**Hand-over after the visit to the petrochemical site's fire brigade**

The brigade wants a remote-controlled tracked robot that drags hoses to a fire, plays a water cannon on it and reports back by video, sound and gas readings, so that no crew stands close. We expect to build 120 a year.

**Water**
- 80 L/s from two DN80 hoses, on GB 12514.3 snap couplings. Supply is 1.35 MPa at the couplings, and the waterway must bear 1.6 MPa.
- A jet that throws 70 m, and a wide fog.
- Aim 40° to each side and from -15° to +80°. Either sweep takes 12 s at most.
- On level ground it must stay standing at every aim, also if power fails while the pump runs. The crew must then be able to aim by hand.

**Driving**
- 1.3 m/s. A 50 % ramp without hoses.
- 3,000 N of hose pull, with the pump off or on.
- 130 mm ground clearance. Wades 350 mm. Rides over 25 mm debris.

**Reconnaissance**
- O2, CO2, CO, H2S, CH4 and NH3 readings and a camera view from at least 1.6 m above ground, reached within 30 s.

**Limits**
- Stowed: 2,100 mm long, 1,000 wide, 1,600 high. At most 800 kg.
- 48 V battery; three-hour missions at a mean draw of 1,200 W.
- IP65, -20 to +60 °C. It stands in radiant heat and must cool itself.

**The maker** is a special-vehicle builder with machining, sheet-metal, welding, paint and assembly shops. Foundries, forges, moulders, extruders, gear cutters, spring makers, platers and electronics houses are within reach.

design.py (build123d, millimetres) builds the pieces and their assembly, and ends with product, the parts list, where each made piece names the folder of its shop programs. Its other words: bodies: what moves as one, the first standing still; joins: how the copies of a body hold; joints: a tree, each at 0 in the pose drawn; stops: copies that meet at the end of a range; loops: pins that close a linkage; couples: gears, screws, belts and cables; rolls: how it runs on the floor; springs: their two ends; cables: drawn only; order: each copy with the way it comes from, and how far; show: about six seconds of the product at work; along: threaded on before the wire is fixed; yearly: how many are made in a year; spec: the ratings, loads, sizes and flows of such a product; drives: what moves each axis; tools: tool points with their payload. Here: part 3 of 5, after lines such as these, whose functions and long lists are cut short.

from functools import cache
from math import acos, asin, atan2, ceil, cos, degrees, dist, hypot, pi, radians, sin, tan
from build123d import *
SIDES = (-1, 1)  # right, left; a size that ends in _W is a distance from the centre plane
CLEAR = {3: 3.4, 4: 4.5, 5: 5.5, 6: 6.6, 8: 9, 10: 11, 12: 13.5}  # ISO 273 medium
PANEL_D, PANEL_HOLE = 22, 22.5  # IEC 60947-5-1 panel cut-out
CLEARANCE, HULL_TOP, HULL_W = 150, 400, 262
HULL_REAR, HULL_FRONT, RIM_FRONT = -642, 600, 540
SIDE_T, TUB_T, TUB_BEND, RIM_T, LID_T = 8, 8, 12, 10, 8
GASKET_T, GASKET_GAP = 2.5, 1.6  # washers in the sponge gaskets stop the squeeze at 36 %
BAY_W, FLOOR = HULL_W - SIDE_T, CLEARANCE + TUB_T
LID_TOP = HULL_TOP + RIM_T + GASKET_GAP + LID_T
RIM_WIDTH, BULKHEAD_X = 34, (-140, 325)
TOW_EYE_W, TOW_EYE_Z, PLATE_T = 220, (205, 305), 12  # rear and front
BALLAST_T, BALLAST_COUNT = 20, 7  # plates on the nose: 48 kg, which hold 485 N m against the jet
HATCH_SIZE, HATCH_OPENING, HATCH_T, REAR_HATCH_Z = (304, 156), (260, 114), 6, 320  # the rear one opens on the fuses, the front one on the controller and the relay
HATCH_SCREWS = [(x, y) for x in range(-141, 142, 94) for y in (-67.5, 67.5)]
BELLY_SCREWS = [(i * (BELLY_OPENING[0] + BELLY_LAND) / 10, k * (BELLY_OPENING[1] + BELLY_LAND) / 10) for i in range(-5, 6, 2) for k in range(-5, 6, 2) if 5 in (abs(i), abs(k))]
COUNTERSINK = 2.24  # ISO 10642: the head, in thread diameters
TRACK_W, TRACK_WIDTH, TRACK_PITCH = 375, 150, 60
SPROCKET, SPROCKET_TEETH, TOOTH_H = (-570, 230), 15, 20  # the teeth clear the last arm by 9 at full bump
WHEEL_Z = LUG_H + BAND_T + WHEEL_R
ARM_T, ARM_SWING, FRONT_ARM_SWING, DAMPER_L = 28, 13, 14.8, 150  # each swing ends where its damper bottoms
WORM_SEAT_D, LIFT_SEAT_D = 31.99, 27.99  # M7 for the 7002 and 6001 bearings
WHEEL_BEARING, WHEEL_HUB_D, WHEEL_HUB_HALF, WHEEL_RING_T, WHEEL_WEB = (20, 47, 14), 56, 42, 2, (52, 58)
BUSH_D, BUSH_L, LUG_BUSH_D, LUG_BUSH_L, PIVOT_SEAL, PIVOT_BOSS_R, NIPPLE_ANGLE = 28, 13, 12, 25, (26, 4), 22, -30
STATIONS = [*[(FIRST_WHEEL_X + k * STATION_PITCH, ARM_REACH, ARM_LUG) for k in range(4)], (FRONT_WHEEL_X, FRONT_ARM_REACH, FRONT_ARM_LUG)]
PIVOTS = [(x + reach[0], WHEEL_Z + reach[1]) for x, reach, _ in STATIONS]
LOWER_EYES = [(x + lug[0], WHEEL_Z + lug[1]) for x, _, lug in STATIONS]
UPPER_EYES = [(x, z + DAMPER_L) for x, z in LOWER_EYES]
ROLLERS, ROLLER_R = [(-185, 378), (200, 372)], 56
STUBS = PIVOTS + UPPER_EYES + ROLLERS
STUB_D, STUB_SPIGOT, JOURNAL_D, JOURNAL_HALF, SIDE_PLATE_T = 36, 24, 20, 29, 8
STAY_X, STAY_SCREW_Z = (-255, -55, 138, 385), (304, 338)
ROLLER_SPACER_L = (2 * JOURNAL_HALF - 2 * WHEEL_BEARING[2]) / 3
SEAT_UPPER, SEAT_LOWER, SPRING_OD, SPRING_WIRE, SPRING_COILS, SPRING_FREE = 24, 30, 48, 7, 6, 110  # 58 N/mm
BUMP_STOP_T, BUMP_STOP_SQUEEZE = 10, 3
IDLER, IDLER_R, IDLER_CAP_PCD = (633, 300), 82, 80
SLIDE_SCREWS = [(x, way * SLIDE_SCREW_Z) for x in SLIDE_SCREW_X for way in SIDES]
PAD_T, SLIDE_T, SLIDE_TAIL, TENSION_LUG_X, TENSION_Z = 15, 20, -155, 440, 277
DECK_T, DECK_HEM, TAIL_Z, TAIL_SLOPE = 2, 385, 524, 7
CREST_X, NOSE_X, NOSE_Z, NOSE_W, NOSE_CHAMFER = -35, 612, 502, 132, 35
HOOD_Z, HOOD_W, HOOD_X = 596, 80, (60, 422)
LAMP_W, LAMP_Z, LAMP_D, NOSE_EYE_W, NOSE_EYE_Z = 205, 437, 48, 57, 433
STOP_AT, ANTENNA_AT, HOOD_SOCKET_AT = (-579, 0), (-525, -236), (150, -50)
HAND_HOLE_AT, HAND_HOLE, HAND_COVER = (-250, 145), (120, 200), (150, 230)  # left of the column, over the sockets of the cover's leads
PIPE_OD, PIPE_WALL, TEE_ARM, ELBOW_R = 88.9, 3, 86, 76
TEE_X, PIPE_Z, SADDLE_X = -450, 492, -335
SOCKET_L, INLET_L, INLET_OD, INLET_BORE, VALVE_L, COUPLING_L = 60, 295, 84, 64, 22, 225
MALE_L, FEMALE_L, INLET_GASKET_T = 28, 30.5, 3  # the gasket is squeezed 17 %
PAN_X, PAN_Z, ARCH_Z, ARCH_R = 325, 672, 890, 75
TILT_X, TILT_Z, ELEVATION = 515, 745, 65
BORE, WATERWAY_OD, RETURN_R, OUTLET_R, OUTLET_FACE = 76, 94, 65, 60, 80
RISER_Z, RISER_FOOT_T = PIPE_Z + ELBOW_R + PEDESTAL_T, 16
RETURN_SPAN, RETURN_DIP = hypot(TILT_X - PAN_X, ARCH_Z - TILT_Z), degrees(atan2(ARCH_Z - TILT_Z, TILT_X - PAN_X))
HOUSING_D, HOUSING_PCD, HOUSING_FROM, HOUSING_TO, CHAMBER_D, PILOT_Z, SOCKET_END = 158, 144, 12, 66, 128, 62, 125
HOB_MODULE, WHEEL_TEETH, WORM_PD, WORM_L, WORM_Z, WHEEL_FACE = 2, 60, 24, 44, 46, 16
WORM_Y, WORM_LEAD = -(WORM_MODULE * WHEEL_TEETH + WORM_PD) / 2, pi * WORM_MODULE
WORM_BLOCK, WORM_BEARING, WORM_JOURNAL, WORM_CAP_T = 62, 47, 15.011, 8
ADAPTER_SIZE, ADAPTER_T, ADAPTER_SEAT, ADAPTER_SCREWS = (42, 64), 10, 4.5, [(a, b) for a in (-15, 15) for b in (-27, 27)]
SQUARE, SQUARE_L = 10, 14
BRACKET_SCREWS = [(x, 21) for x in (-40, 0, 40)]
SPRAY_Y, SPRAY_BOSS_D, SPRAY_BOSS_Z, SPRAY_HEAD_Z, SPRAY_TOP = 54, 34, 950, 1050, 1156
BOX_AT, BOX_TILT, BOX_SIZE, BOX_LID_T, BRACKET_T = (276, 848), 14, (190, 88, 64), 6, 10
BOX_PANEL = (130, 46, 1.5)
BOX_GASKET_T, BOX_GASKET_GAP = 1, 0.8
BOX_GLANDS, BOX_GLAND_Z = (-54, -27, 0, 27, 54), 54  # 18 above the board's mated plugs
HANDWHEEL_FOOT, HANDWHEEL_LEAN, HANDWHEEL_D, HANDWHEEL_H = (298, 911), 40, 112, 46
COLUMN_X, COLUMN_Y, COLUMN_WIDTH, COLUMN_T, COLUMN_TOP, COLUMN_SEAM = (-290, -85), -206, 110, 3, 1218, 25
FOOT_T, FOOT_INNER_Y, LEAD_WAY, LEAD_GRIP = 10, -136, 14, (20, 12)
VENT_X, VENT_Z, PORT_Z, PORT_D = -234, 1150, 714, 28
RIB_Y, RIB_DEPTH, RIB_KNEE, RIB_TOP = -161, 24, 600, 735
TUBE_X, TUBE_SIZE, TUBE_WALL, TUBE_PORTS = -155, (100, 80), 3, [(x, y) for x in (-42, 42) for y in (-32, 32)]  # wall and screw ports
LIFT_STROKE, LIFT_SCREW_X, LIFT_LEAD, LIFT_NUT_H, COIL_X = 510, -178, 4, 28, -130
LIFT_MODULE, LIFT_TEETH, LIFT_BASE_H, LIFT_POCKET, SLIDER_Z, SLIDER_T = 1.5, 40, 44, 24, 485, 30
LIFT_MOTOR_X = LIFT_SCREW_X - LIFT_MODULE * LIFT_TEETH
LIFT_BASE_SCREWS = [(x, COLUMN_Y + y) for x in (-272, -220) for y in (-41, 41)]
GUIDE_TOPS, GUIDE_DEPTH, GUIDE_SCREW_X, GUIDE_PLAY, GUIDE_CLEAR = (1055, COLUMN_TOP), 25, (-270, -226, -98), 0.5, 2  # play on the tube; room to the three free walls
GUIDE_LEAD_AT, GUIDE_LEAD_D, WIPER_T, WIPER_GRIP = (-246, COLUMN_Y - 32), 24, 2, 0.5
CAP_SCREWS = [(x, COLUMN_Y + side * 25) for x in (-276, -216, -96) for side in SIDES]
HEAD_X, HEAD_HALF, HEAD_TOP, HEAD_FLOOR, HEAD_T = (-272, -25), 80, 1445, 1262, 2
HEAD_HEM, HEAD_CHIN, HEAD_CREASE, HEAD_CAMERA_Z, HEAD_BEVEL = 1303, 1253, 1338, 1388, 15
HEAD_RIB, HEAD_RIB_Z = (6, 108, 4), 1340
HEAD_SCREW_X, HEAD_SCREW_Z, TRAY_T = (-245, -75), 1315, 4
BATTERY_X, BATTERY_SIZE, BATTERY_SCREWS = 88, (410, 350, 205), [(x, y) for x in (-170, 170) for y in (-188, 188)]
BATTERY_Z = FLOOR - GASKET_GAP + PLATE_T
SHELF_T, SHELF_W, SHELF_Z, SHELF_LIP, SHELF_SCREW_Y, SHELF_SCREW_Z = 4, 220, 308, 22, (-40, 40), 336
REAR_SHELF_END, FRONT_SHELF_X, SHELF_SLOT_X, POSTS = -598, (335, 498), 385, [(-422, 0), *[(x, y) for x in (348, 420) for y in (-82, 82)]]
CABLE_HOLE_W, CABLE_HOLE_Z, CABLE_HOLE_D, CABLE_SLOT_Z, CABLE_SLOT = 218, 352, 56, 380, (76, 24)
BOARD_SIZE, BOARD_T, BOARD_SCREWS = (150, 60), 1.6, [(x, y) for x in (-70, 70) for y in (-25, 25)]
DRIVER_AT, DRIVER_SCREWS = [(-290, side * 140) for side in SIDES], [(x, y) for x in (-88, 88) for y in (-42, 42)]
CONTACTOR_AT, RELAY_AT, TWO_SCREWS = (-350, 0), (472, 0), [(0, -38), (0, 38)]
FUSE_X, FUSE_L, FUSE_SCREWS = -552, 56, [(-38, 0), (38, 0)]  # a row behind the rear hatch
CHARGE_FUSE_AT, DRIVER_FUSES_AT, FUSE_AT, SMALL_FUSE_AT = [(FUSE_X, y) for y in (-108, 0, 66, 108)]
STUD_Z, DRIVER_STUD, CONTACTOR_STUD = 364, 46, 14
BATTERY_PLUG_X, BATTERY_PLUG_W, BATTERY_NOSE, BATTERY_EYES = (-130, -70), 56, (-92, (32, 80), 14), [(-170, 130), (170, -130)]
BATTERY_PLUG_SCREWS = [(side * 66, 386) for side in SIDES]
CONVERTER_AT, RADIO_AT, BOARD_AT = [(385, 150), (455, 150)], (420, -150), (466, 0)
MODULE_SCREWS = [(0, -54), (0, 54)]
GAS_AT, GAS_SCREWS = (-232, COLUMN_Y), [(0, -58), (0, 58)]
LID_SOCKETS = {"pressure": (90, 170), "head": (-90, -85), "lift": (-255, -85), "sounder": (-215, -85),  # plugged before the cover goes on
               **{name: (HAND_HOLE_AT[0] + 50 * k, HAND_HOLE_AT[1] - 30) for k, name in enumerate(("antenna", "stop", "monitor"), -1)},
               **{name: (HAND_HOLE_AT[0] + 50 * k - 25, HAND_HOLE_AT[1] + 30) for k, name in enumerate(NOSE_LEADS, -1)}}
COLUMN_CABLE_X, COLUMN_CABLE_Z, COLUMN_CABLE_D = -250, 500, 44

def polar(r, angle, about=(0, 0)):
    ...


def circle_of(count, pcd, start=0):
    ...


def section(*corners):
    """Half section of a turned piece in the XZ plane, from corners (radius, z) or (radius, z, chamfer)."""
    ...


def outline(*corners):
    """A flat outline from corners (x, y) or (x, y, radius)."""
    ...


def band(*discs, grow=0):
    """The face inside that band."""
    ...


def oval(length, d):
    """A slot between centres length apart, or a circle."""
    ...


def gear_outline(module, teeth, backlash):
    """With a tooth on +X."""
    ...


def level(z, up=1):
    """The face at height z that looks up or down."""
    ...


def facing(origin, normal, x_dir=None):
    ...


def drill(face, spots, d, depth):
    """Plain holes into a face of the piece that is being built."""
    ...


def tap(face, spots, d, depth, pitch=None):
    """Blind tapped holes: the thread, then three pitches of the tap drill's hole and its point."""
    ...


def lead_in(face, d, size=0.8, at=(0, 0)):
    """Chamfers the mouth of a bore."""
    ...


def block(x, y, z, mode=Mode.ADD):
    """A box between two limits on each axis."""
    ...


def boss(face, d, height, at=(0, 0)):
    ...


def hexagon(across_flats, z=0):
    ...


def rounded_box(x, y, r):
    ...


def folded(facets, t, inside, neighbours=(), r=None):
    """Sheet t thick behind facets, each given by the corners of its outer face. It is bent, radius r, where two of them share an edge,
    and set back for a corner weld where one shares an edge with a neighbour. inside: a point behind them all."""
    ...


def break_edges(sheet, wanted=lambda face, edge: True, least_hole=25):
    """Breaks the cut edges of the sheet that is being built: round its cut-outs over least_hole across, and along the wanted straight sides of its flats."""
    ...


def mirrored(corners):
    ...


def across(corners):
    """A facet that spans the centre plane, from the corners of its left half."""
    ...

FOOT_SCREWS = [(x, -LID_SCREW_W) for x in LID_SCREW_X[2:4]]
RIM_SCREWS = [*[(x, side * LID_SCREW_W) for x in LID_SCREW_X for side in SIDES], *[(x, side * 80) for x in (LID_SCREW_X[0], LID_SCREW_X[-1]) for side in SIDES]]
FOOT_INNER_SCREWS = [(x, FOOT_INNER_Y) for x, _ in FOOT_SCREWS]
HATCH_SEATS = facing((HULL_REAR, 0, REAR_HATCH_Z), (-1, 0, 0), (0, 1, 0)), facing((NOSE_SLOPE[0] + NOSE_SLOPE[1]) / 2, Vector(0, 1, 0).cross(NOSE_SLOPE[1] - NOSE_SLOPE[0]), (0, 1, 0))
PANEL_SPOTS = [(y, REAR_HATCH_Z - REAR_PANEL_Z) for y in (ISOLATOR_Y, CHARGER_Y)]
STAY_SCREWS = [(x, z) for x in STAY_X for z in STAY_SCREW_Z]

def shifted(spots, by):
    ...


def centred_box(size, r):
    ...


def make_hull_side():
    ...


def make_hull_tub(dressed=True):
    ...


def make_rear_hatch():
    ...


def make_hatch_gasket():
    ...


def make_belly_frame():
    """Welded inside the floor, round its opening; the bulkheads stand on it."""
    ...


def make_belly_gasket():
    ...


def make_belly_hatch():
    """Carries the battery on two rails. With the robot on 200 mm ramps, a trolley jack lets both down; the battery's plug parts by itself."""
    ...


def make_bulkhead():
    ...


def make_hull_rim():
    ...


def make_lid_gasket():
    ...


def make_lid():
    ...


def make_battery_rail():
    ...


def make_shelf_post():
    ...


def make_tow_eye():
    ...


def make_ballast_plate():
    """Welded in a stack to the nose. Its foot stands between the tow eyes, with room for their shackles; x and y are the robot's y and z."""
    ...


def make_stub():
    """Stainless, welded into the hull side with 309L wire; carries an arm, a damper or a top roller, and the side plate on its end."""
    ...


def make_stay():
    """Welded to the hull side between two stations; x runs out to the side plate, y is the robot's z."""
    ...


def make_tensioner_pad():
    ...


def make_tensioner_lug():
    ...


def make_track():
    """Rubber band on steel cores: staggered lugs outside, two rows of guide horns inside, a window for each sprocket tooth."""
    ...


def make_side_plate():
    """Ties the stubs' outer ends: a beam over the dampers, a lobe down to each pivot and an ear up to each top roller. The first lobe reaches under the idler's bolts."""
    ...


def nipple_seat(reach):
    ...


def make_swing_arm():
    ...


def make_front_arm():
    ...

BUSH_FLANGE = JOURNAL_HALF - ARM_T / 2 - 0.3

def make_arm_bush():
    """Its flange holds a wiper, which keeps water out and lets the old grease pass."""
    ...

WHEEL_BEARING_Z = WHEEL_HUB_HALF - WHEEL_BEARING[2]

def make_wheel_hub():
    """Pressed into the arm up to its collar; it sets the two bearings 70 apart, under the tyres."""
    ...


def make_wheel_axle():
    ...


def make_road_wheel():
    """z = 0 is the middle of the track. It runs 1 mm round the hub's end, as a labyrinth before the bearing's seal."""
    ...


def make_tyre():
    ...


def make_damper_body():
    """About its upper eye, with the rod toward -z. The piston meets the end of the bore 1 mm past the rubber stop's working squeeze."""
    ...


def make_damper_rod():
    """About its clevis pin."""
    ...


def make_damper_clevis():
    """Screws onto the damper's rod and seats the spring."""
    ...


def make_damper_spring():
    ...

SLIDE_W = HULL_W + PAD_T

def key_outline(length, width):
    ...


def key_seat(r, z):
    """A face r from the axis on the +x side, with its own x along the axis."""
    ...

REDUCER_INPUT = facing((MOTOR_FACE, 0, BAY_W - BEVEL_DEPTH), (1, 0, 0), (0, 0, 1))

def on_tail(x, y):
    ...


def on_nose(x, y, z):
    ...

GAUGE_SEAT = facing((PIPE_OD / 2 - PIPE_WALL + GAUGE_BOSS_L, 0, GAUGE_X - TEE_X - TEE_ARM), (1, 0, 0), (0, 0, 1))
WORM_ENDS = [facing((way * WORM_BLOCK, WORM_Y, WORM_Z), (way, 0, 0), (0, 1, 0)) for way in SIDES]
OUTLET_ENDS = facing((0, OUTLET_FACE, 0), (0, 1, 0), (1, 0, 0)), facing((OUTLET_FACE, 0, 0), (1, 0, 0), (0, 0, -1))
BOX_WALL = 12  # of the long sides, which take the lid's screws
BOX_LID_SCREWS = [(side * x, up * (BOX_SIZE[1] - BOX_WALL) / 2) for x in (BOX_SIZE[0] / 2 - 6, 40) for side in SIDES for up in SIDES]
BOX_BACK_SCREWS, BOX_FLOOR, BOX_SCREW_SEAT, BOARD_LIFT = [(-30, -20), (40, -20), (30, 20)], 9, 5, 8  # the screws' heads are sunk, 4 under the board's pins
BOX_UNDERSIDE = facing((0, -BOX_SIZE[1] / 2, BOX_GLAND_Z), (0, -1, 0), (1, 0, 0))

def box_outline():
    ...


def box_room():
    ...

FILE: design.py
def make_driver_box():
    depth = BOX_SIZE[2]
    with BuildPart() as box:
        extrude(box_outline(), depth)
        extrude(Pos(0, 0, BOX_FLOOR) * box_room(), depth, mode=Mode.SUBTRACT)
        tap(level(depth), BOX_LID_SCREWS, 4, 11)
        tap(level(BOX_FLOOR), BOARD_SCREWS, 3, 5.8)
        drill(level(BOX_FLOOR), BOX_BACK_SCREWS, CLEAR[5], BOX_FLOOR)
        drill(level(BOX_FLOOR), BOX_BACK_SCREWS, 10, BOX_FLOOR - BOX_SCREW_SEAT)
        drill(BOX_UNDERSIDE, [(x, 0) for x in BOX_GLANDS], 12, BOX_WALL)  # M12 x 1.5, EN 60423
    return box.part


def make_driver_box_lid():
    with BuildPart() as lid:
        extrude(box_outline(), BOX_LID_T)
        extrude(Pos(0, 0, BOX_LID_T) * centred_box(BOX_PANEL[:2], 7), -BOX_PANEL[2], mode=Mode.SUBTRACT)
        drill(level(BOX_LID_T), BOX_LID_SCREWS, CLEAR[4], BOX_LID_T)
    return lid.part


def make_driver_box_gasket():
    with BuildPart() as gasket:
        extrude(box_outline(), BOX_GASKET_T)
        extrude(box_room(), BOX_GASKET_T, mode=Mode.SUBTRACT)
        drill(level(BOX_GASKET_T), BOX_LID_SCREWS, CLEAR[4], BOX_GASKET_T)
    return gasket.part


HANDWHEEL_SEAT = facing((*HANDWHEEL_FOOT, BRACKET_T / 2), (*polar(1, 90 + HANDWHEEL_LEAN), 0), (0, 0, 1))


def make_box_bracket():
    """Stands on the pan housing; carries the driver box, and the stowed handwheel on a square peg. x and y are the robot's x and z."""
    half = SQUARE / 2 - 0.1
    seat = [polar(along, HANDWHEEL_LEAN, polar(up, 90 + HANDWHEEL_LEAN, HANDWHEEL_FOOT)) for along, up in ((14, 0), (half, 0), (half, SQUARE_L), (-half, SQUARE_L), (-half, 0), (-14, 0))]
    foot = PAN_Z + HOUSING_FROM - 2
    with BuildPart() as bracket:
        extrude(outline((PAN_X - 62, foot, 8), (PAN_X + 54, foot, 8), (PAN_X + 54, foot + 34, 8), (PAN_X + 4, foot + 90, 30), (PAN_X + 4, seat[0][1] - 12, 6), *seat,
                        (BOX_AT[0] - 52, BOX_AT[1] - 12, 10), (BOX_AT[0] - 36, foot + 40, 20)), BRACKET_T)
        drill(level(BRACKET_T), shifted(BRACKET_SCREWS, (PAN_X, PAN_Z)), CLEAR[6], BRACKET_T)
        drill(level(BRACKET_T), [polar(hypot(x, y), degrees(atan2(y, x)) + BOX_TILT, BOX_AT) for x, y in BOX_BACK_SCREWS], 5, BRACKET_T)
        tap(HANDWHEEL_SEAT.offset(SQUARE_L), [(0, 0)], 5, 11)
    return bracket.part


def make_handwheel():
    """Fits the square of either worm, to aim the monitor without power; its thumb screw keeps it there, or on its peg."""
    r, top = HANDWHEEL_D / 2, HANDWHEEL_H
    with BuildPart() as wheel:
        revolve(section((5.2, 0), (12, 0, 1), (12, top - 22), (24, top - 12), (r, top - 12, 3), (r, top, 3), (r - 12, top), (r - 16, top - 6), (5.2, top - 6)), Axis.Z)
        drill(level(top), circle_of(5, 62), 16, 13)
        block(*[(-SQUARE / 2 - 0.1, SQUARE / 2 + 0.1)] * 2, (0, top), Mode.SUBTRACT)
    return wheel.part


def make_thumb_screw():
    """DIN 653, M5 x 35"""
    with BuildPart() as screw:
        revolve(section((0, -35), (2.5, -35, 0.4), (2.5, 0), (10, 0, 0.5), (10, 4, 0.5), (0, 4)), Axis.Z)
    return screw.part

# ---------------------------------------------------------------- column, lift and head

COLUMN_FOOT, COLUMN_IN = LID_TOP + FOOT_T, COLUMN_WIDTH / 2 - COLUMN_T
SOUNDER_SIZE, SOUNDER_MOUTH, SOUNDER_SCREWS = (52, 84), (40, 50), [(0, way * 34) for way in SIDES]
GUIDE_SCREWS = [(x, top - GUIDE_DEPTH / 2) for top in GUIDE_TOPS for x in GUIDE_SCREW_X]


def column_wall(side):
    """The column's outer or inner wall, with the robot's x and z."""
    return facing((0, COLUMN_Y + side * COLUMN_WIDTH / 2 + (side > 0) * -COLUMN_T, 0), (0, -1, 0), (1, 0, 0))


def column_channel(side):
    wall, seam = COLUMN_Y + side * COLUMN_WIDTH / 2, COLUMN_Y + COLUMN_SEAM
    line = [(COLUMN_X[0], seam), (COLUMN_X[0], wall), (COLUMN_X[1], wall), (COLUMN_X[1], seam)]
    return folded([[(*a, COLUMN_FOOT), (*b, COLUMN_FOOT), (*b, COLUMN_TOP), (*a, COLUMN_TOP)] for a, b in zip(line, line[1:])], COLUMN_T, (TUBE_X, COLUMN_Y, PORT_Z), r=4)


def make_outer_column(dressed=True):
    with BuildPart() as column:
        add(column_channel(-1))
        with BuildSketch(column_wall(-1)):
            with Locations(*[(VENT_X, VENT_Z + z) for z in (-21, -7, 7, 21)]):
                SlotOverall(38, 6)
        extrude(amount=-COLUMN_T, mode=Mode.SUBTRACT)
        drill(column_wall(-1), shifted(SOUNDER_SCREWS, (VENT_X, VENT_Z)), CLEAR[4], COLUMN_T)
        drill(on_nose(COLUMN_X[1], COLUMN_Y, PORT_Z), [(0, 0)], PORT_D, COLUMN_T)
        if dressed:
            break_edges(column)
    return column.part


def make_inner_column(dressed=True):
    with BuildPart() as column:
        add(column_channel(1))
        drill(column_wall(1), GUIDE_SCREWS, CLEAR[5], COLUMN_T)
        drill(column_wall(1), [(COLUMN_CABLE_X, COLUMN_CABLE_Z)], COLUMN_CABLE_D, COLUMN_T)
        if dressed:
            break_edges(column)
    return column.part


def make_column_rib(dressed=True):
    """Flares the column's front down to its foot; x is the distance from that face."""
    with BuildPart() as rib:
        extrude(outline((0, COLUMN_FOOT), (RIB_DEPTH, COLUMN_FOOT), (RIB_DEPTH, RIB_KNEE, 60), (3, RIB_TOP), (0, RIB_TOP)), COLUMN_T / 2, both=True)
        if dressed:
            break_edges(rib, lambda face, edge: (edge @ 0.5).X > RIB_DEPTH / 2)
    return rib.part


def column_room(end_play, play):
    return rounded_box((COLUMN_X[0] + COLUMN_T + end_play, COLUMN_X[1] - COLUMN_T - end_play), (COLUMN_Y - COLUMN_IN + play, COLUMN_Y + COLUMN_IN - play), 5)


def make_column_foot():
    """Its gap drains the column onto the lid, and lets it down over the head's lead."""
    with BuildPart() as foot:
        extrude(rounded_box((FOOT_SCREWS[0][0] - 14, FOOT_SCREWS[1][0] + 14), (-HULL_W, FOOT_INNER_Y + 14), 6), FOOT_T)
        extrude(column_room(0, 0), FOOT_T, mode=Mode.SUBTRACT)
        block((COIL_X - LEAD_WAY / 2, COIL_X + LEAD_WAY / 2), (COLUMN_Y, 0), (0, FOOT_T), Mode.SUBTRACT)
        drill(level(FOOT_T), FOOT_SCREWS + FOOT_INNER_SCREWS, CLEAR[8], FOOT_T)
    return foot.part


def make_port_plug():
    """Closes the port through which the lead screw is greased, with the head raised."""
    with BuildPart() as plug:
        revolve(section((0, -COLUMN_T + 0.2), (PORT_D / 2 + 0.3, -COLUMN_T + 0.2, 0.6), (PORT_D / 2 + 0.3, 0), (PORT_D / 2 + 2, 0), (PORT_D / 2 + 2, 2, 1), (0, 2)), Axis.Z)
    return plug.part


LIFT_MOTOR_SCREWS = circle_of(4, 32, 45)
LIFT_NUT_SCREWS = circle_of(4, 38, 45)
LEAD_SCREW_TOP = SLIDER_Z - LID_TOP + LIFT_NUT_H + LIFT_STROKE


def make_lift_base():
    """Holds the lead screw's bearings and the motor; the spur gears run in its underside."""
    top, motor, screw = level(LIFT_BASE_H), (LIFT_MOTOR_X, COLUMN_Y), (LIFT_SCREW_X, COLUMN_Y)
    with BuildPart() as base:
        extrude(column_room(3, 3), LIFT_BASE_H)
        extrude(band((*motor, 33), (*screw, 33)), LIFT_POCKET, mode=Mode.SUBTRACT)
        for x, y in (motor, screw):  # a way in for the gears' hex key, and out for water
            block((x - 7, x + 7), (y, y + COLUMN_IN), (0, LIFT_POCKET), Mode.SUBTRACT)
        drill(top, [screw], LIFT_SEAT_D, 16)
        lead_in(top, LIFT_SEAT_D, 0.5, screw)
        drill(top, [screw], 24, LIFT_BASE_H)
        drill(top, [motor], 22, LIFT_BASE_H)
        drill(top, shifted(LIFT_MOTOR_SCREWS, motor), CLEAR[4], LIFT_BASE_H - LIFT_POCKET)
        drill(level(LIFT_POCKET, -1), [(x, -y) for x, y in shifted(LIFT_MOTOR_SCREWS, motor)], 8, 5)
        drill(top, [(COIL_X, COLUMN_Y)], LEAD_GRIP[0], LIFT_BASE_H)
        block((COIL_X - LEAD_WAY / 2, COIL_X + LEAD_WAY / 2), (COLUMN_Y, COLUMN_Y + COLUMN_IN), (0, LIFT_BASE_H), Mode.SUBTRACT)
        drill(top, LIFT_BASE_SCREWS, CLEAR[8], LIFT_BASE_H)
        drill(top, LIFT_BASE_SCREWS, 14, 2)
    return base.part


def make_lift_gear():
    with BuildPart() as gear:
        extrude(gear_outline(LIFT_MODULE, LIFT_TEETH, 0.12), 10)
        boss(level(-11), 24, 11)
        drill(level(10), [(0, 0)], 10, 21)
        drill(key_seat(12, -5.5), [(0, 0)], 5, 8)
    return gear.part


def flatted_end(z0, z1):
    """A shaft end of 10 with a flat for the gear's set screw."""
    boss(level(z0), 9.98, z1 - z0)
    block((4.5, 6), (-5, 5), (z0, z0 + 12), Mode.SUBTRACT)


def make_lead_screw():
    """Tr16 x 4 with machined end; z = 0 is the lift base's underside."""
    with BuildPart() as screw:
        flatted_end(2, LIFT_POCKET - 1)
        boss(level(LIFT_POCKET - 1), 12, LIFT_BASE_H - LIFT_POCKET + 1)
        boss(level(LIFT_BASE_H), 16, LEAD_SCREW_TOP - LIFT_BASE_H)
        drill(level(LEAD_SCREW_TOP), [(0, 0)], 6, 14)
    return screw.part


def make_lead_nut():
    with BuildPart() as nut:
        revolve(section((8.1, -8), (24, -8), (24, 0), (13.95, 0), (13.95, LIFT_NUT_H, 1), (8.1, LIFT_NUT_H)), Axis.Z)
        drill(level(0), LIFT_NUT_SCREWS, CLEAR[5], 8)
    return nut.part


def make_lift_motor():
    with BuildPart() as motor:
        revolve(section((5.2, -3), (10.97, -3), (10.97, 0), (21, 0), (21, 48), (20, 48), (20, 50), (21, 50), (21, 135, 2), (0, 135), (0, 30), (5.2, 30)), Axis.Z)
        drill(level(0, -1), LIFT_MOTOR_SCREWS, 4, 8)
    return motor.part


def make_lift_motor_shaft():
    with BuildPart() as shaft:
        flatted_end(2, LIFT_BASE_H + 29.5)
    return shaft.part


def make_lift_slider():
    """Foot of the lift tube: carries the nut, and runs well clear of the column's walls."""
    with BuildPart() as slider:
        extrude(tube_outline(4), SLIDER_T)
        top, screw = level(SLIDER_T), (LIFT_SCREW_X - TUBE_X, 0)
        drill(top, [screw], 28, SLIDER_T)
        drill(top, [(COIL_X - TUBE_X + 2, 0)], 46, SLIDER_T)
        drill(top, TUBE_PORTS, 9, SLIDER_T)
        drill(level(0, -1), TUBE_PORTS, 11, 7)
        tap(level(0, -1), shifted(LIFT_NUT_SCREWS, screw), 5, 15)
    return slider.part


LIFT_TUBE_L = HEAD_FLOOR - SLIDER_Z - SLIDER_T


def tube_outline(play=0):
    x, y = (v / 2 + play for v in TUBE_SIZE)
    return rounded_box((-x, x), (-y, y), 6 + play)


def make_lift_tube():
    """Extrusion with a screw port in each corner."""
    with BuildPart() as tube:
        with BuildSketch() as room:
            RectangleRounded(TUBE_SIZE[0] - 2 * TUBE_WALL, TUBE_SIZE[1] - 2 * TUBE_WALL, 3)
            with Locations(*TUBE_PORTS):
                Circle(6.5, mode=Mode.SUBTRACT)
        hollow = room.faces().sort_by(SortBy.AREA)[-1]
        extrude(Face(tube_outline().outer_wire(), [hollow.outer_wire()]), LIFT_TUBE_L)
        drill(level(LIFT_TUBE_L), TUBE_PORTS, 5, LIFT_TUBE_L)
        for end in (level(LIFT_TUBE_L), level(0, -1)):
            drill(end, TUBE_PORTS, 6, 16)
    return tube.part


def make_lift_guide():
    """Two of them guide the extruded tube. Each is screwed to the flat of the column's inner wall and clears the other walls and the seams, so the weldment's size plays no part in the fit."""
    wall, back, front = COLUMN_Y + COLUMN_IN, COLUMN_X[0] + COLUMN_T + GUIDE_CLEAR, COLUMN_X[1] - COLUMN_T - GUIDE_CLEAR
    with BuildPart() as guide:
        extrude(rounded_box((back, front), (COLUMN_Y - COLUMN_IN + GUIDE_CLEAR, wall), 5), -GUIDE_DEPTH)
        extrude(Pos(TUBE_X, COLUMN_Y) * tube_outline(GUIDE_PLAY), -GUIDE_DEPTH, mode=Mode.SUBTRACT)
        drill(level(0), [GUIDE_LEAD_AT], GUIDE_LEAD_D, GUIDE_DEPTH)
        tap(level(0), CAP_SCREWS, 4, 14)
        tap(facing((0, wall, -GUIDE_DEPTH / 2), (0, 1, 0), (1, 0, 0)), [(x, 0) for x in GUIDE_SCREW_X], 5, 15)
    return guide.part


def column_lid(t, play):
    with BuildPart() as lid:
        extrude(rounded_box(COLUMN_X, (COLUMN_Y - COLUMN_WIDTH / 2, COLUMN_Y + COLUMN_WIDTH / 2), 7), t)
        extrude(Pos(TUBE_X, COLUMN_Y) * tube_outline(play), t, mode=Mode.SUBTRACT)
        drill(level(t), CAP_SCREWS, CLEAR[4], t)
    return lid.part


def make_lift_wiper():
    """Seals the column's top, and wipes the tube as it comes in."""
    return column_lid(WIPER_T, -WIPER_GRIP)


def make_column_cap():
    return column_lid(COLUMN_T, 2)


HEAD_EAVE = HEAD_TOP - HEAD_BEVEL - 1.5
HEAD_LINE = [(HEAD_X[0], HEAD_HEM), (HEAD_X[0], HEAD_EAVE), (HEAD_X[1], HEAD_EAVE), (HEAD_X[1], HEAD_CREASE), (HEAD_X[1] - 9, HEAD_CHIN)]


def make_head_hood():
    """About the column's centre plane: back, top with a bevel along each side, and a face whose chin leans in. It sheds water; the air reaches the gas cells from below."""
    w, crown, eave, (back, front) = HEAD_HALF - HEAD_T, HEAD_HALF - HEAD_BEVEL, HEAD_TOP - HEAD_BEVEL, HEAD_X
    gables = [[(x, crown - 5, HEAD_TOP), (x, crown + 4, HEAD_TOP - 5), (x, w, eave + 1)] for x in HEAD_X]
    edge = [(back + 7, crown, HEAD_TOP), (front - 7, crown, HEAD_TOP)]
    lip = [(x + way * (HEAD_T + 0.2), crown + down, HEAD_TOP - down) for x, way, down in ((front, -1, 3), (front, -1, HEAD_BEVEL), (back, 1, HEAD_BEVEL), (back, 1, 3))]
    crease, chin = [(x, w, z) for x, z in HEAD_LINE[3:]]
    facets = [across([*gables[0], (back, w, HEAD_HEM)]), across([gables[0][0], *edge, gables[1][0]]), across([*gables[1], crease]), across([crease, chin]), edge + lip, mirrored(edge + lip)]
    with BuildPart() as hood:
        add(folded(facets, HEAD_T, (TUBE_X, 0, HEAD_CREASE)))
        drill(on_nose(front, 0, HEAD_CAMERA_Z), [(0, 0)], PANEL_HOLE, HEAD_T)
    return hood.part


def make_head_rib():
    """A drip edge under the camera."""
    depth, width, t = HEAD_RIB
    with BuildPart() as rib:
        extrude(outline((0, -width / 2), (depth, -width / 2, 4), (depth, width / 2, 4), (0, width / 2)), t)
    return rib.part


def make_head_cheek():
    with BuildPart() as cheek:
        extrude(outline(*HEAD_LINE, (HEAD_X[1] - 28, HEAD_CHIN, 3), (HEAD_X[1] - 90, HEAD_HEM, 3)), HEAD_T)
        drill(level(HEAD_T), [(x, HEAD_SCREW_Z) for x in HEAD_SCREW_X], CLEAR[4], HEAD_T)
    return cheek.part


def make_head_tray():
    back, front, w, top = HEAD_X[0] + HEAD_T + 0.5, HEAD_X[1] - 14, HEAD_HALF - HEAD_T - 0.1, HEAD_SCREW_Z + 12
    a, b = (back, w, HEAD_FLOOR), (front, w, HEAD_FLOOR)
    wall = [a, b, (front, w, top), (back, w, top)]
    end = [a, (back, w - 2 * TRAY_T - 1, HEAD_FLOOR + 2 * TRAY_T), (back, w - 2 * TRAY_T - 1, top)]
    with BuildPart() as tray:
        add(folded([across([a, b]), wall, mirrored(wall), across(end)], TRAY_T, (TUBE_X, 0, top)))
        floor = level(HEAD_FLOOR + TRAY_T)
        drill(floor, shifted(TUBE_PORTS, (TUBE_X, 0)), CLEAR[6], TRAY_T)
        drill(floor, [(COIL_X, 0)], 16.5, TRAY_T)
        drill(floor, shifted(GAS_SCREWS, (GAS_AT[0], 0)), 4, TRAY_T)
        drill(floor, [(GAS_AT[0], y) for y in range(-40, 41, 16)], 11, TRAY_T)  # one under each gas cell
        drill(Plane.XZ.offset(w), [(x, HEAD_SCREW_Z) for x in HEAD_SCREW_X], 4, 2 * w)
    return tray.part


# ---------------------------------------------------------------- electrics

DRIVER_FEET = [spot for at in DRIVER_AT for spot in shifted(DRIVER_SCREWS, at)]
SWITCHGEAR_FEET = shifted(TWO_SCREWS, CONTACTOR_AT) + [spot for at in (FUSE_AT, DRIVER_FUSES_AT, SMALL_FUSE_AT, CHARGE_FUSE_AT) for spot in shifted(FUSE_SCREWS, at)]
MODULE_FEET = [spot for at in (*CONVERTER_AT, RADIO_AT) for spot in shifted(MODULE_SCREWS, at)] + shifted(TWO_SCREWS, RELAY_AT)
BOARD_FEET = shifted([(y, x) for x, y in BOARD_SCREWS], BOARD_AT)
SHELF_SLOT = Pos(SHELF_SLOT_X, 0, SHELF_Z - SHELF_T) * Rot(0, 0, 90)


def make_rear_shelf():
    """Hangs on the rear bulkhead by its flange and rests on a post; a lip along each side stiffens it."""
    root, z = BULKHEAD_X[0] - TUB_T / 2, SHELF_Z - SHELF_T
    a, b = (root, SHELF_W, z), (REAR_SHELF_END, SHELF_W, z)
    lip = [a, b, (REAR_SHELF_END, SHELF_W, z + SHELF_LIP), (root - SHELF_LIP, SHELF_W, z + SHELF_LIP)]
    flange = across([a, (root, SHELF_W - 40, z + SHELF_LIP), (root, SHELF_W - 40, SHELF_SCREW_Z + 10)])
    with BuildPart() as shelf:
        add(folded([across([a, b]), lip, mirrored(lip), flange], SHELF_T, (REAR_SHELF_END + 10, 0, SHELF_SCREW_Z)))
        drill(on_nose(root, 0, SHELF_SCREW_Z), [(y, 0) for y in SHELF_SCREW_Y], CLEAR[6], SHELF_T)
        drill(level(SHELF_Z), DRIVER_FEET + SWITCHGEAR_FEET, 4, SHELF_T)
        drill(level(SHELF_Z), POSTS[:1], CLEAR[6], SHELF_T)
    return shelf.part


def make_front_shelf():
    """Stands on four posts. The controller hangs under it, facing the front hatch, and its leads come up through the slot."""
    edge = [(x, SHELF_W, SHELF_Z) for x in FRONT_SHELF_X]
    lip = [*edge, *[(x, SHELF_W, SHELF_Z - SHELF_LIP) for x in FRONT_SHELF_X[::-1]]]
    with BuildPart() as shelf:
        add(folded([across(edge), lip, mirrored(lip)], SHELF_T, (*BOARD_AT, FLOOR)))
        for spots, d in ((MODULE_FEET, 4), (BOARD_FEET, 3), (POSTS[1:], CLEAR[6])):
            drill(level(SHELF_Z), spots, d, SHELF_T)
        extrude(SHELF_SLOT * oval(*CABLE_SLOT), SHELF_T, mode=Mode.SUBTRACT)
    return shelf.part


def make_control_board():
    with BuildPart() as board:
        extrude(centred_box(BOARD_SIZE, 2), BOARD_T)
        drill(level(BOARD_T), BOARD_SCREWS, 3.2, BOARD_T)
    return board.part


def cased_unit(size, feet, screw=4, foot_t=4):
    """A bought unit's case on a base plate with screw holes."""
    x, y = (max(size[k] / 2, max(f[k] for f in feet) + 1.5 * screw + 1) for k in (0, 1))
    with BuildPart() as unit:
        extrude(rounded_box((-x, x), (-y, y), 3), foot_t)
        extrude(rounded_box((-size[0] / 2, size[0] / 2), (-size[1] / 2, size[1] / 2), 5), size[2])
        drill(level(foot_t), feet, CLEAR[screw], foot_t)
    return unit.part


def studs(spacing):
    """The two power terminals of a unit on the rear shelf."""
    for side in SIDES:
        boss(level(4), 8, STUD_Z - SHELF_Z + 2, (side * spacing, 0))


def make_battery():
    """With a socket in its top, and two lifting eyes."""
    top, (x, size, depth) = BATTERY_SIZE[2], BATTERY_NOSE
    with BuildPart() as battery:
        add(cased_unit(BATTERY_SIZE, BATTERY_SCREWS, 8, 6))
        extrude(Pos(x - BATTERY_X, 0, top) * centred_box(size, 6), -depth, mode=Mode.SUBTRACT)
        for x, y in BATTERY_EYES:
            eye = Plane.XZ.offset(3 - y)
            extrude(eye * outline((x - 18, top), (x + 18, top), (x + 18, top + 28, 14), (x - 18, top + 28, 14)), -6)
            drill(eye, [(x, top + 12)], 18, 6)
    return battery.part


def make_battery_plug():
    """Screwed to the rear bulkhead; the battery rises onto its floating nose."""
    top, wall, (x, size, depth) = BATTERY_Z + BATTERY_SIZE[2] + 1, BULKHEAD_X[0] + TUB_T / 2, BATTERY_NOSE
    with BuildPart() as plug:
        block(BATTERY_PLUG_X, (-BATTERY_PLUG_W, BATTERY_PLUG_W), (top, top + 22))
        extrude(Pos(x, 0, top) * centred_box([v - 0.4 for v in size], 6), -depth - 1)
        for side in SIDES:
            block((wall, wall + 10), (side * (BATTERY_PLUG_W - 2), side * (BATTERY_PLUG_W + 20)), (top, top + 22))
        drill(on_nose(wall + 10, 0, 0), BATTERY_PLUG_SCREWS, CLEAR[6], 10)
    return plug.part


def make_motor_driver():
    with BuildPart() as driver:
        add(cased_unit((160, 110, 48), DRIVER_SCREWS))
        for y in range(-44, 45, 11):
            block((-80, 80), (y - 3, y + 3), (38, 48), Mode.SUBTRACT)
        studs(DRIVER_STUD)
    return driver.part


def make_contactor():
    with BuildPart() as contactor:
        add(cased_unit((56, 56, 48), TWO_SCREWS))
        studs(CONTACTOR_STUD)
    return contactor.part


def fuse_holder(width, height):
    """Its cover faces the rear hatch, and its terminals lie behind."""
    return cased_unit((FUSE_L, width, height), FUSE_SCREWS)


def make_main_fuse():
    return fuse_holder(36, 68)


def make_small_fuse():
    return fuse_holder(36, 50)


def make_driver_fuses():
    return fuse_holder(60, 60)


def make_drive_relay():
    """Its fuse faces the front hatch."""
    return cased_unit((44, 56, 48), TWO_SCREWS)


def make_converter():
    return cased_unit((60, 92, 32), MODULE_SCREWS)


def make_radio():
    return cased_unit((110, 92, 36), MODULE_SCREWS)


def make_gas_module():
    return cased_unit((56, 100, 78), GAS_SCREWS)


def make_sounder():
    with BuildPart() as sounder:
        extrude(centred_box(SOUNDER_SIZE, 12), 28)
        drill(level(0, -1), SOUNDER_SCREWS, 4, 10)
        extrude(centred_box(SOUNDER_MOUTH, 3), 3, mode=Mode.SUBTRACT)
    return sounder.part


def make_sounder_gasket():
    """Shuts the slots off from the column's inside."""
    with BuildPart() as gasket:
        extrude(centred_box(SOUNDER_SIZE, 12), BOX_GASKET_T)
        extrude(centred_box(SOUNDER_MOUTH, 3), BOX_GASKET_T, mode=Mode.SUBTRACT)
        drill(level(BOX_GASKET_T), SOUNDER_SCREWS, CLEAR[4], BOX_GASKET_T)
    return gasket.part


def panel_unit(head, depth, d=PANEL_D):
    """A bought unit that goes through a panel from the front, on a thread with a nut behind. head: its half section in front of the panel."""
    with BuildPart() as unit:
        revolve(section((0, -depth), (d / 2 - 1, -depth), (d / 2 - 1, -16), (d / 2, -16), (d / 2, 0), *head), Axis.Z)
    return unit.part


def make_camera():
    return panel_unit([(19, 0), (19, 9, 2), (12, 9), (10, 5), (0, 6)], 48)


def make_range_sensor():
    return panel_unit([(14, 0), (14, 4, 1), (9, 4), (9, 3), (0, 3)], 45)


def make_lamp():
    return panel_unit([(29, 0), (29, 7, 2), (24, 7), (24, 5), (14, 8), (0, 9)], 40, LAMP_D)


def make_stop_button():
    return panel_unit([(15, 0), (15, 8), (10, 8), (10, 13), (20, 13), (20, 20), (13, 25), (0, 26)], 42)


def make_antenna():
    return panel_unit([(14, 0), (14, 4, 2), (4, 4), (3, 22), (2, 24), (2, 108, 1), (0, 108)], 20)


def make_isolator():
    with BuildPart() as isolator:
        add(panel_unit([(26, 0), (26, 14, 3), (0, 14)], 55))
        block((-24, 24), (-5, 5), (14, 32))
    return isolator.part


def make_charging_socket():
    return panel_unit([(22, 0), (22, 5), (18, 5), (18, 24, 3), (0, 24)], 36)


# ---------------------------------------------------------------- standard parts

@cache
def cap_screw(d, length):
    """ISO 4762"""
    head, key = {3: (5.5, 2.5), 4: (7, 3), 5: (8.5, 4), 6: (10, 5), 8: (13, 6), 10: (16, 8), 12: (18, 10)}[d]
    with BuildPart() as screw:
        revolve(section((0, -length), (d / 2, -length, 0.4), (d / 2, 0), (head / 2, 0), (head / 2, d, d / 10), (0, d)), Axis.Z)
        extrude(hexagon(key, d), -0.55 * d, mode=Mode.SUBTRACT)
    return screw.part


@cache
def button_screw(d, length):
    """ISO 7380"""
    head, key = {4: (7.6, 2.5), 5: (9.5, 3), 6: (10.5, 4), 10: (17.5, 6)}[d]
    with BuildPart() as screw:
        revolve(section((0, -length), (d / 2, -length, 0.4), (d / 2, 0), (head / 2, 0), (head / 2, 0.1 * d), (0.4 * head, 0.37 * d), (0.25 * head, 0.55 * d), (0, 0.55 * d)), Axis.Z)
        extrude(hexagon(key, 0.55 * d), -0.33 * d, mode=Mode.SUBTRACT)
    return screw.part


@cache
def countersunk_screw(d, length):
    """ISO 10642"""
    head = COUNTERSINK * d / 2
    with BuildPart() as screw:
        revolve(section((0, -length), (d / 2, -length, 0.4), (d / 2, d / 2 - head), (head, 0), (0, 0)), Axis.Z)
        extrude(hexagon({6: 4}[d]), -0.4 * d, mode=Mode.SUBTRACT)
    return screw.part


@cache
def hex_bolt(d, length):
    """ISO 4017"""
    flats, height = {10: (16, 6.4), 12: (18, 7.5)}[d]
    with BuildPart() as bolt:
        revolve(section((0, -length), (d / 2, -length, 0.6), (d / 2, 0), (0, 0)), Axis.Z)
        extrude(hexagon(flats), height)
    return bolt.part


@cache
def nut(d, flats, height):
    with BuildPart() as part:
        extrude(hexagon(flats), height)
        drill(level(height), [(0, 0)], d, height)
    return part.part


@cache
def ring(bore, outside, width):
    """A washer, a lip seal or one ring of a bearing; with no bore, a pin."""
    with BuildPart() as part:
        revolve(section((bore / 2, 0), (outside / 2, 0), (outside / 2, width), (bore / 2, width)), Axis.Z)
    return part.part


def circlip(bore, outside, width):
    with BuildPart() as clip:
        add(ring(bore, outside, width))
        block((0, outside), (-7, 7), (0, width), Mode.SUBTRACT)
    return clip.part


def inner_ring(bore, outside, width):
    return ring(bore, bore + 0.32 * (outside - bore), width)


def outer_ring(bore, outside, width):
    return ring(bore + 0.32 * (outside - bore) + 0.6, outside, width)


@cache
def o_ring(bore, cord):
    with BuildPart() as part:
        Torus((bore + cord) / 2, cord / 2)
    return part.part


@cache
def parallel_key(width, height, length):
    with BuildPart() as key:
        extrude(key_outline(length, width), height)
    return key.part


@cache
def gland(d):
    flats, height = {12: (15, 22)}[d]
    with BuildPart() as part:
        revolve(section((0, -8), (d / 2, -8), (d / 2, 0), (flats * 0.4, 0), (flats * 0.4, 7), (flats * 0.55, 7), (flats * 0.55, height, 2.5), (0, height)), Axis.Z)
        extrude(hexagon(flats), 3.5)
        drill(level(height), [(0, 0)], d * 0.6, height + 8)
    return part.part


def make_lid_socket():
    """With its plug in place."""
    with BuildPart() as socket:
        revolve(section((4.8, -8), (8, -8), (8, 0), (7.5, 0), (7.5, 8), (10, 8), (10, 18, 1), (7, 18), (7, 25, 1), (4.8, 25)), Axis.Z)
        extrude(hexagon(19), 3.5)
        drill(level(3.5), [(0, 0)], 9.6, 3.5)
    return socket.part


def make_grease_nipple():
    """DIN 71412 A, M6"""
    with BuildPart() as nipple:
        revolve(section((0, -5.5), (3, -5.5, 0.5), (3, 0), (2.4, 0), (2.4, 6), (3.25, 7), (3.25, 9, 0.9), (0, 9)), Axis.Z)
        extrude(hexagon(7), 3)
    return nipple.part


def grommet(length, d, t):
    """Lines a hole or slot in a wall from z = 0 to t."""
    with BuildPart() as part:
        extrude(oval(length, d), t)
        for z in (-2, t):
            extrude(Pos(0, 0, z) * oval(length, d + 6), 2)
        extrude(Pos(0, 0, -2) * oval(length, d - 4), t + 4, mode=Mode.SUBTRACT)
    return part.part


def make_set_screw():
    """ISO 4026 M5 x 6"""
    with BuildPart() as screw:
        revolve(section((0, -6), (2.5, -6, 0.6), (2.5, 0), (0, 0)), Axis.Z)
        extrude(hexagon(2.5), -2.3, mode=Mode.SUBTRACT)
    return screw.part


def make_board_spacer():
    with BuildPart() as spacer:
        extrude(hexagon(5.5), BOARD_LIFT)
        boss(level(-5), 3, 5)
        drill(level(BOARD_LIFT), [(0, 0)], 3, 6)
    return spacer.part


# ---------------------------------------------------------------- places

def upright(x, y, z):
    """For flat pieces that stand fore and aft: their x and y are the robot's x and z."""
    return facing((x, y, z), (0, -1, 0), (1, 0, 0)).location


def standing(side, w, t, at=(0, 0)):
    """Such a piece, t thick, with its inner face w from the centre plane."""
    return upright(at[0], max(side * w, side * (w + t)), at[1])


def outward(side, w, at):
    """For round pieces whose z points away from the centre plane."""
    return facing((at[0], side * w, at[1]), (0, side, 0), (1, 0, 0)).location


def athwart(x):
    """For flat pieces that stand across the robot: their x and y are the robot's y and z."""
    return on_nose(x, 0, 0).location


def on(place, spots, z=0):
    place = place.location if isinstance(place, Plane) else place
    return [place * Pos(x, y, z) for x, y in spots]


def each(places, *inner):
    return [place * (i.location if isinstance(i, Plane) else i) for place in places for i in inner]


def placed(piece, places):
    return [place * piece for place in places]


ORIGIN, OVER = Location(), Rot(180, 0, 0)
LID, RIM, BELLY = Pos(0, 0, LID_TOP), Pos(0, 0, HULL_TOP + RIM_T), Pos(BATTERY_X, 0, FLOOR) * OVER
HATCHES, HAND_SEAT = [seat.location for seat in HATCH_SEATS], on_tail(*HAND_HOLE_AT).location
SQUEEZED = Pos(0, 0, (GASKET_GAP - GASKET_T) / 2)
BULKHEADS = [athwart(x - TUB_T / 2) for x in BULKHEAD_X]
STUB_ROOTS = [outward(side, HULL_W, spot) for side in SIDES for spot in STUBS]
HUBS = [upright(x, side * TRACK_W, WHEEL_Z) for side in SIDES for x, _, _ in STATIONS]
WHEELS = each(HUBS, ORIGIN, OVER)
BUSHES = each([upright(x, side * TRACK_W, z) for side in SIDES for x, z in PIVOTS], Pos(0, 0, ARM_T / 2), OVER * Pos(0, 0, ARM_T / 2))
NIPPLES = [hub * nipple_seat(reach).location for hub, (_, reach, _) in zip(HUBS, STATIONS * 2)]
ROLLER_AXES = [outward(side, TRACK_W, spot) for side in SIDES for spot in ROLLERS]
ROLLER_BEARINGS = each(ROLLER_AXES, OVER * Pos(0, 0, ROLLER_SPACER_L / 2), Pos(0, 0, ROLLER_SPACER_L / 2))
DAMPER_TOPS = [Pos(x, side * TRACK_W, z) for side in SIDES for x, z in UPPER_EYES]
SPRING_SEATS = each(DAMPER_TOPS, Pos(0, 0, SEAT_LOWER - DAMPER_L))
CLEVIS_PINS = [outward(side, TRACK_W, spot) for side in SIDES for spot in LOWER_EYES]
IDLERS = [outward(side, TRACK_W, IDLER) for side in SIDES]
SLIDE_BOLTS = [outward(side, SLIDE_W + SLIDE_T, spot) for side in SIDES for spot in shifted(SLIDE_SCREWS, IDLER)]
TENSIONERS = [facing((0, side * (SLIDE_W + SLIDE_T / 2), TENSION_Z), (-1, 0, 0)).location for side in SIDES]
DRIVES = [outward(side, 0, SPROCKET) for side in SIDES]
MOTORS = each(DRIVES, REDUCER_INPUT)
ELBOW_WAY = (-cos(radians(TAIL_SLOPE)), 0, -sin(radians(TAIL_SLOPE)))
INLET_ELBOWS = [facing((TEE_X, side * TEE_ARM, PIPE_Z), (0, side, 0), ELBOW_WAY).location for side in SIDES]
INLETS = [facing((elbow * Pos(ELBOW_R, 0, ELBOW_R)).position, ELBOW_WAY, (-ELBOW_WAY[2], 0, ELBOW_WAY[0])).location for elbow in INLET_ELBOWS]
COUPLINGS = each(INLETS, Pos(0, 0, SOCKET_L + INLET_L + VALVE_L))
MAIN_PIPE = athwart(TEE_X + TEE_ARM) * Pos(0, PIPE_Z)
GAUGE = MAIN_PIPE * GAUGE_SEAT.location
INLET_SEALS = [z + way * (MALE_L + FEMALE_L) / 2 - INLET_GASKET_T / 2 for z, way in ((SOCKET_L, -1), (SOCKET_L + INLET_L, -1), (SOCKET_L + INLET_L + VALVE_L, 1))]
PAN, RISER = Pos(PAN_X, 0, PAN_Z), Pos(PAN_X, 0, RISER_Z)
AIM = (cos(radians(ELEVATION)), 0, sin(radians(ELEVATION)))
DIP = (cos(radians(RETURN_DIP)), 0, -sin(radians(RETURN_DIP)))

HOUSINGS = [PAN, facing((TILT_X, OUTLET_FACE, TILT_Z), (0, 1, 0), DIP).location]
SPINDLES = [PAN, facing((TILT_X, OUTLET_FACE, TILT_Z), (0, 1, 0), AIM).location]
OUTLET = SPINDLES[1] * OUTLET_ENDS[0].location.inverse()
NOZZLE = OUTLET * OUTLET_ENDS[1].offset(-OUTLET_FACE).location
MOTOR_ENDS = [HOUSINGS[0] * WORM_ENDS[1].location, HOUSINGS[1] * WORM_ENDS[0].location]
CAP_ENDS = [HOUSINGS[0] * WORM_ENDS[0].location, HOUSINGS[1] * WORM_ENDS[1].location]
MOTOR_SEATS = each(MOTOR_ENDS, Pos(0, 0, ADAPTER_T))
WORM_TURNS = [ORIGIN, Rot(0, 0, -(ELEVATION + RETURN_DIP) * WHEEL_TEETH)]
WORMS = [end * Pos(0, 0, -WORM_BLOCK) * turn for end, turn in zip(MOTOR_ENDS, WORM_TURNS)]
BRACKET = upright(0, WORM_Y - 22, 0)
BOX = BRACKET * Pos(*BOX_AT, BRACKET_T) * Rot(0, 0, BOX_TILT)
HANDWHEEL = BRACKET * HANDWHEEL_SEAT.location
SPRAY = Pos(PAN_X, SPRAY_Y, SPRAY_BOSS_Z) * Rot(0, 0, 40)
LIFT_SHAFTS = [Pos(LIFT_SCREW_X, COLUMN_Y, LID_TOP) * Rot(0, 0, 90 + 180 / LIFT_TEETH), Pos(LIFT_MOTOR_X, COLUMN_Y, LID_TOP) * Rot(0, 0, 90)]
LIFT_GEARS = each(LIFT_SHAFTS, Pos(0, 0, LIFT_POCKET - 11))
SLIDER, LEAD_NUT, HEAD = Pos(TUBE_X, COLUMN_Y, SLIDER_Z), Pos(LIFT_SCREW_X, COLUMN_Y, SLIDER_Z), Pos(0, COLUMN_Y, 0)
BOARDS = [Pos(*BOARD_AT, SHELF_Z - SHELF_T) * OVER * Rot(0, 0, 90), BOX * Pos(0, 0, BOX_FLOOR) * Rot(0, 0, 180)]  # in the box the used sockets lie far from the glands
SOUNDER, WIPER = outward(1, COLUMN_Y - COLUMN_IN, (VENT_X, VENT_Z)), Pos(0, 0, COLUMN_TOP)
LAMPS = [on_nose(NOSE_X - DECK_T, side * LAMP_W, LAMP_Z).location for side in SIDES]
CAMERAS = [on_nose(NOSE_X, NOSE_EYE_W, NOSE_EYE_Z).location, on_nose(HEAD_X[1], COLUMN_Y, HEAD_CAMERA_Z).location]
RANGE_SENSOR, STOP, ANTENNA = on_nose(NOSE_X, -NOSE_EYE_W, NOSE_EYE_Z).location, on_tail(*STOP_AT).location, on_tail(*ANTENNA_AT).location
ISOLATOR, CHARGER = on(HATCHES[0], PANEL_SPOTS)
PANEL_NUTS = each([*CAMERAS, RANGE_SENSOR, STOP, ANTENNA], Pos(0, 0, -DECK_T) * OVER) + each([ISOLATOR, CHARGER], Pos(0, 0, -TUB_T) * OVER)
PANEL_SOCKETS = [Pos(*HOOD_SOCKET_AT, HOOD_Z), Pos(COIL_X, COLUMN_Y, HEAD_FLOOR) * OVER]  # the monitor and the head unplug here
SHELF_FLANGE = facing((BULKHEAD_X[0] - TUB_T / 2 - SHELF_T, 0, SHELF_SCREW_Z), (-1, 0, 0), (0, 1, 0))
LID_SCREWS = [spot for spot in RIM_SCREWS if spot not in FOOT_SCREWS]


if __name__ == "__main__":
    assembly = Compound(children=[
        make_hull_tub(),  # Hull tub-1
        *placed(make_hull_side(), [standing(side, BAY_W, SIDE_T) for side in SIDES]),  # Hull side
        *placed(make_bulkhead(), BULKHEADS),  # Bulkhead
        *placed(grommet(0, CABLE_HOLE_D, TUB_T), each(BULKHEADS, *[Pos(side * CABLE_HOLE_W, CABLE_HOLE_Z) for side in SIDES])),  # Bulkhead grommet
        *placed(grommet(*CABLE_SLOT, TUB_T), each(BULKHEADS, Pos(0, CABLE_SLOT_Z))),  # Slot grommet
        Pos(0, 0, HULL_TOP) * make_hull_rim(),  # Hull rim-1
        Pos(BATTERY_X, 0, FLOOR) * make_belly_frame(),  # Belly frame-1
        BELLY * SQUEEZED * make_belly_gasket(),  # Belly gasket-1
        *placed(ring(6.4, 12, GASKET_GAP), on(BELLY, BELLY_SCREWS)),  # Belly stop washer
        BELLY * Pos(0, 0, GASKET_GAP) * make_belly_hatch(),  # Belly hatch-1
        *placed(countersunk_screw(6, 16), on(BELLY, BELLY_SCREWS, GASKET_GAP + HATCH_T)),  # Belly screw
        *placed(make_battery_rail(), [Pos(BATTERY_X, side * BATTERY_SCREWS[1][1], BATTERY_Z - PLATE_T) for side in SIDES]),  # Battery rail
        *placed(make_shelf_post(), on(ORIGIN, POSTS, FLOOR)),  # Shelf post
        *placed(make_tow_eye(), [Pos(x, side * TOW_EYE_W, z) * Rot(90, turn, 0) * Pos(0, 0, -PLATE_T / 2) for x, z, turn in ((HULL_FRONT, TOW_EYE_Z[1], 0), (HULL_REAR, TOW_EYE_Z[0], 180)) for side in SIDES]),  # Tow eye
        *placed(make_ballast_plate(), [athwart(HULL_FRONT + k * BALLAST_T) for k in range(BALLAST_COUNT)]),  # Ballast plate
        *placed(make_stub(), STUB_ROOTS),  # Stub
        *placed(make_stay(), [facing((x, side * HULL_W, 0), (side, 0, 0), (0, side, 0)).location for side in SIDES for x in STAY_X]),  # Stay
        *placed(make_tensioner_pad(), [standing(side, HULL_W, PAD_T, IDLER) for side in SIDES]),  # Tensioner pad
        *placed(make_tensioner_lug(), [outward(side, HULL_W, (TENSION_LUG_X, TENSION_Z)) * Plane.YZ.location for side in SIDES]),  # Tensioner lug
        RIM * SQUEEZED * make_lid_gasket(),  # Lid gasket-1
        *placed(ring(8.4, 16, GASKET_GAP), on(RIM, RIM_SCREWS)),  # Lid stop washer
        Pos(0, 0, LID_TOP - LID_T) * make_lid(),  # Lid-1
        *placed(cap_screw(8, 20), on(LID, LID_SCREWS)),  # Lid screw
        *placed(make_hatch_gasket(), each(HATCHES, SQUEEZED)),  # Hatch gasket
        *placed(ring(6.4, 12, GASKET_GAP), each(HATCHES, *on(ORIGIN, HATCH_SCREWS))),  # Hatch stop washer
        HATCHES[0] * Pos(0, 0, GASKET_GAP) * make_rear_hatch(),  # Rear hatch-1
        HATCHES[1] * Pos(0, 0, GASKET_GAP) * make_rear_hatch(),  # Front hatch-1
        *placed(button_screw(6, 16), each(HATCHES, *on(ORIGIN, HATCH_SCREWS, GASKET_GAP + HATCH_T))),  # Hatch screw
        *placed(make_lid_socket(), on(LID, LID_SOCKETS.values())),  # Lid socket
        *placed(make_lid_socket(), PANEL_SOCKETS),  # Panel socket
        *placed(nut(16, 20, 4), [place * Pos(0, 0, -t) * OVER for place, t in zip(PANEL_SOCKETS, (DECK_T, TRAY_T))]),  # Gland nut

        *placed(make_track(), [upright(0, side * TRACK_W, 0) for side in SIDES]),  # Track
        *placed(make_side_plate(), [upright(0, side * (TRACK_W + JOURNAL_HALF + SIDE_PLATE_T / 2), 0) for side in SIDES]),  # Side plate
        *placed(hex_bolt(10, 25), each(STUB_ROOTS, Pos(0, 0, TRACK_W + JOURNAL_HALF + SIDE_PLATE_T - HULL_W))),  # Side plate bolt
        *placed(cap_screw(6, 20), [outward(side, TRACK_W + JOURNAL_HALF + SIDE_PLATE_T, spot) for side in SIDES for spot in STAY_SCREWS]),  # Stay screw
        *placed(make_swing_arm(), HUBS[0:4] + HUBS[5:9]),  # Swing arm
        *placed(make_front_arm(), HUBS[4::5]),  # Front arm
        *placed(make_arm_bush(), BUSHES),  # Arm bush
        *placed(ring(JOURNAL_D - 0.6, PIVOT_SEAL[0] + 0.3, PIVOT_SEAL[1]), each(BUSHES, Pos(0, 0, BUSH_FLANGE - PIVOT_SEAL[1]))),  # Pivot seal
        *placed(make_grease_nipple(), NIPPLES),  # Grease nipple
        *placed(ring(10.03, LUG_BUSH_D, LUG_BUSH_L), each(CLEVIS_PINS, Pos(0, 0, -LUG_BUSH_L / 2))),  # Lug bush
        *placed(make_wheel_hub(), HUBS),  # Wheel hub
        *placed(make_wheel_axle(), HUBS),  # Wheel axle
        *placed(inner_ring(*WHEEL_BEARING), each(WHEELS, Pos(0, 0, WHEEL_BEARING_Z))),  # Wheel bearing inner ring
        *placed(outer_ring(*WHEEL_BEARING), each(WHEELS, Pos(0, 0, WHEEL_BEARING_Z))),  # Wheel bearing outer ring
        *placed(ring(20.1, 28, WHEEL_RING_T), each(WHEELS, Pos(0, 0, WHEEL_HUB_HALF))),  # Wheel support ring
        *placed(make_road_wheel(), WHEELS),  # Road wheel
        *placed(make_tyre(), WHEELS),  # Tyre
        *placed(cap_screw(8, 25), each(WHEELS, Pos(0, 0, WHEEL_WEB[1]))),  # Wheel screw
        *placed(make_damper_body(), DAMPER_TOPS),  # Damper body
        *placed(make_damper_rod(), each(DAMPER_TOPS, Pos(0, 0, -DAMPER_L))),  # Damper rod
        *placed(ring(11.6, 28, BUMP_STOP_T), SPRING_SEATS),  # Bump stop
        *placed(make_damper_clevis(), each(DAMPER_TOPS, Pos(0, 0, -DAMPER_L))),  # Damper clevis
        *placed(make_damper_spring(), SPRING_SEATS[1:5] + SPRING_SEATS[6:]),  # Damper spring
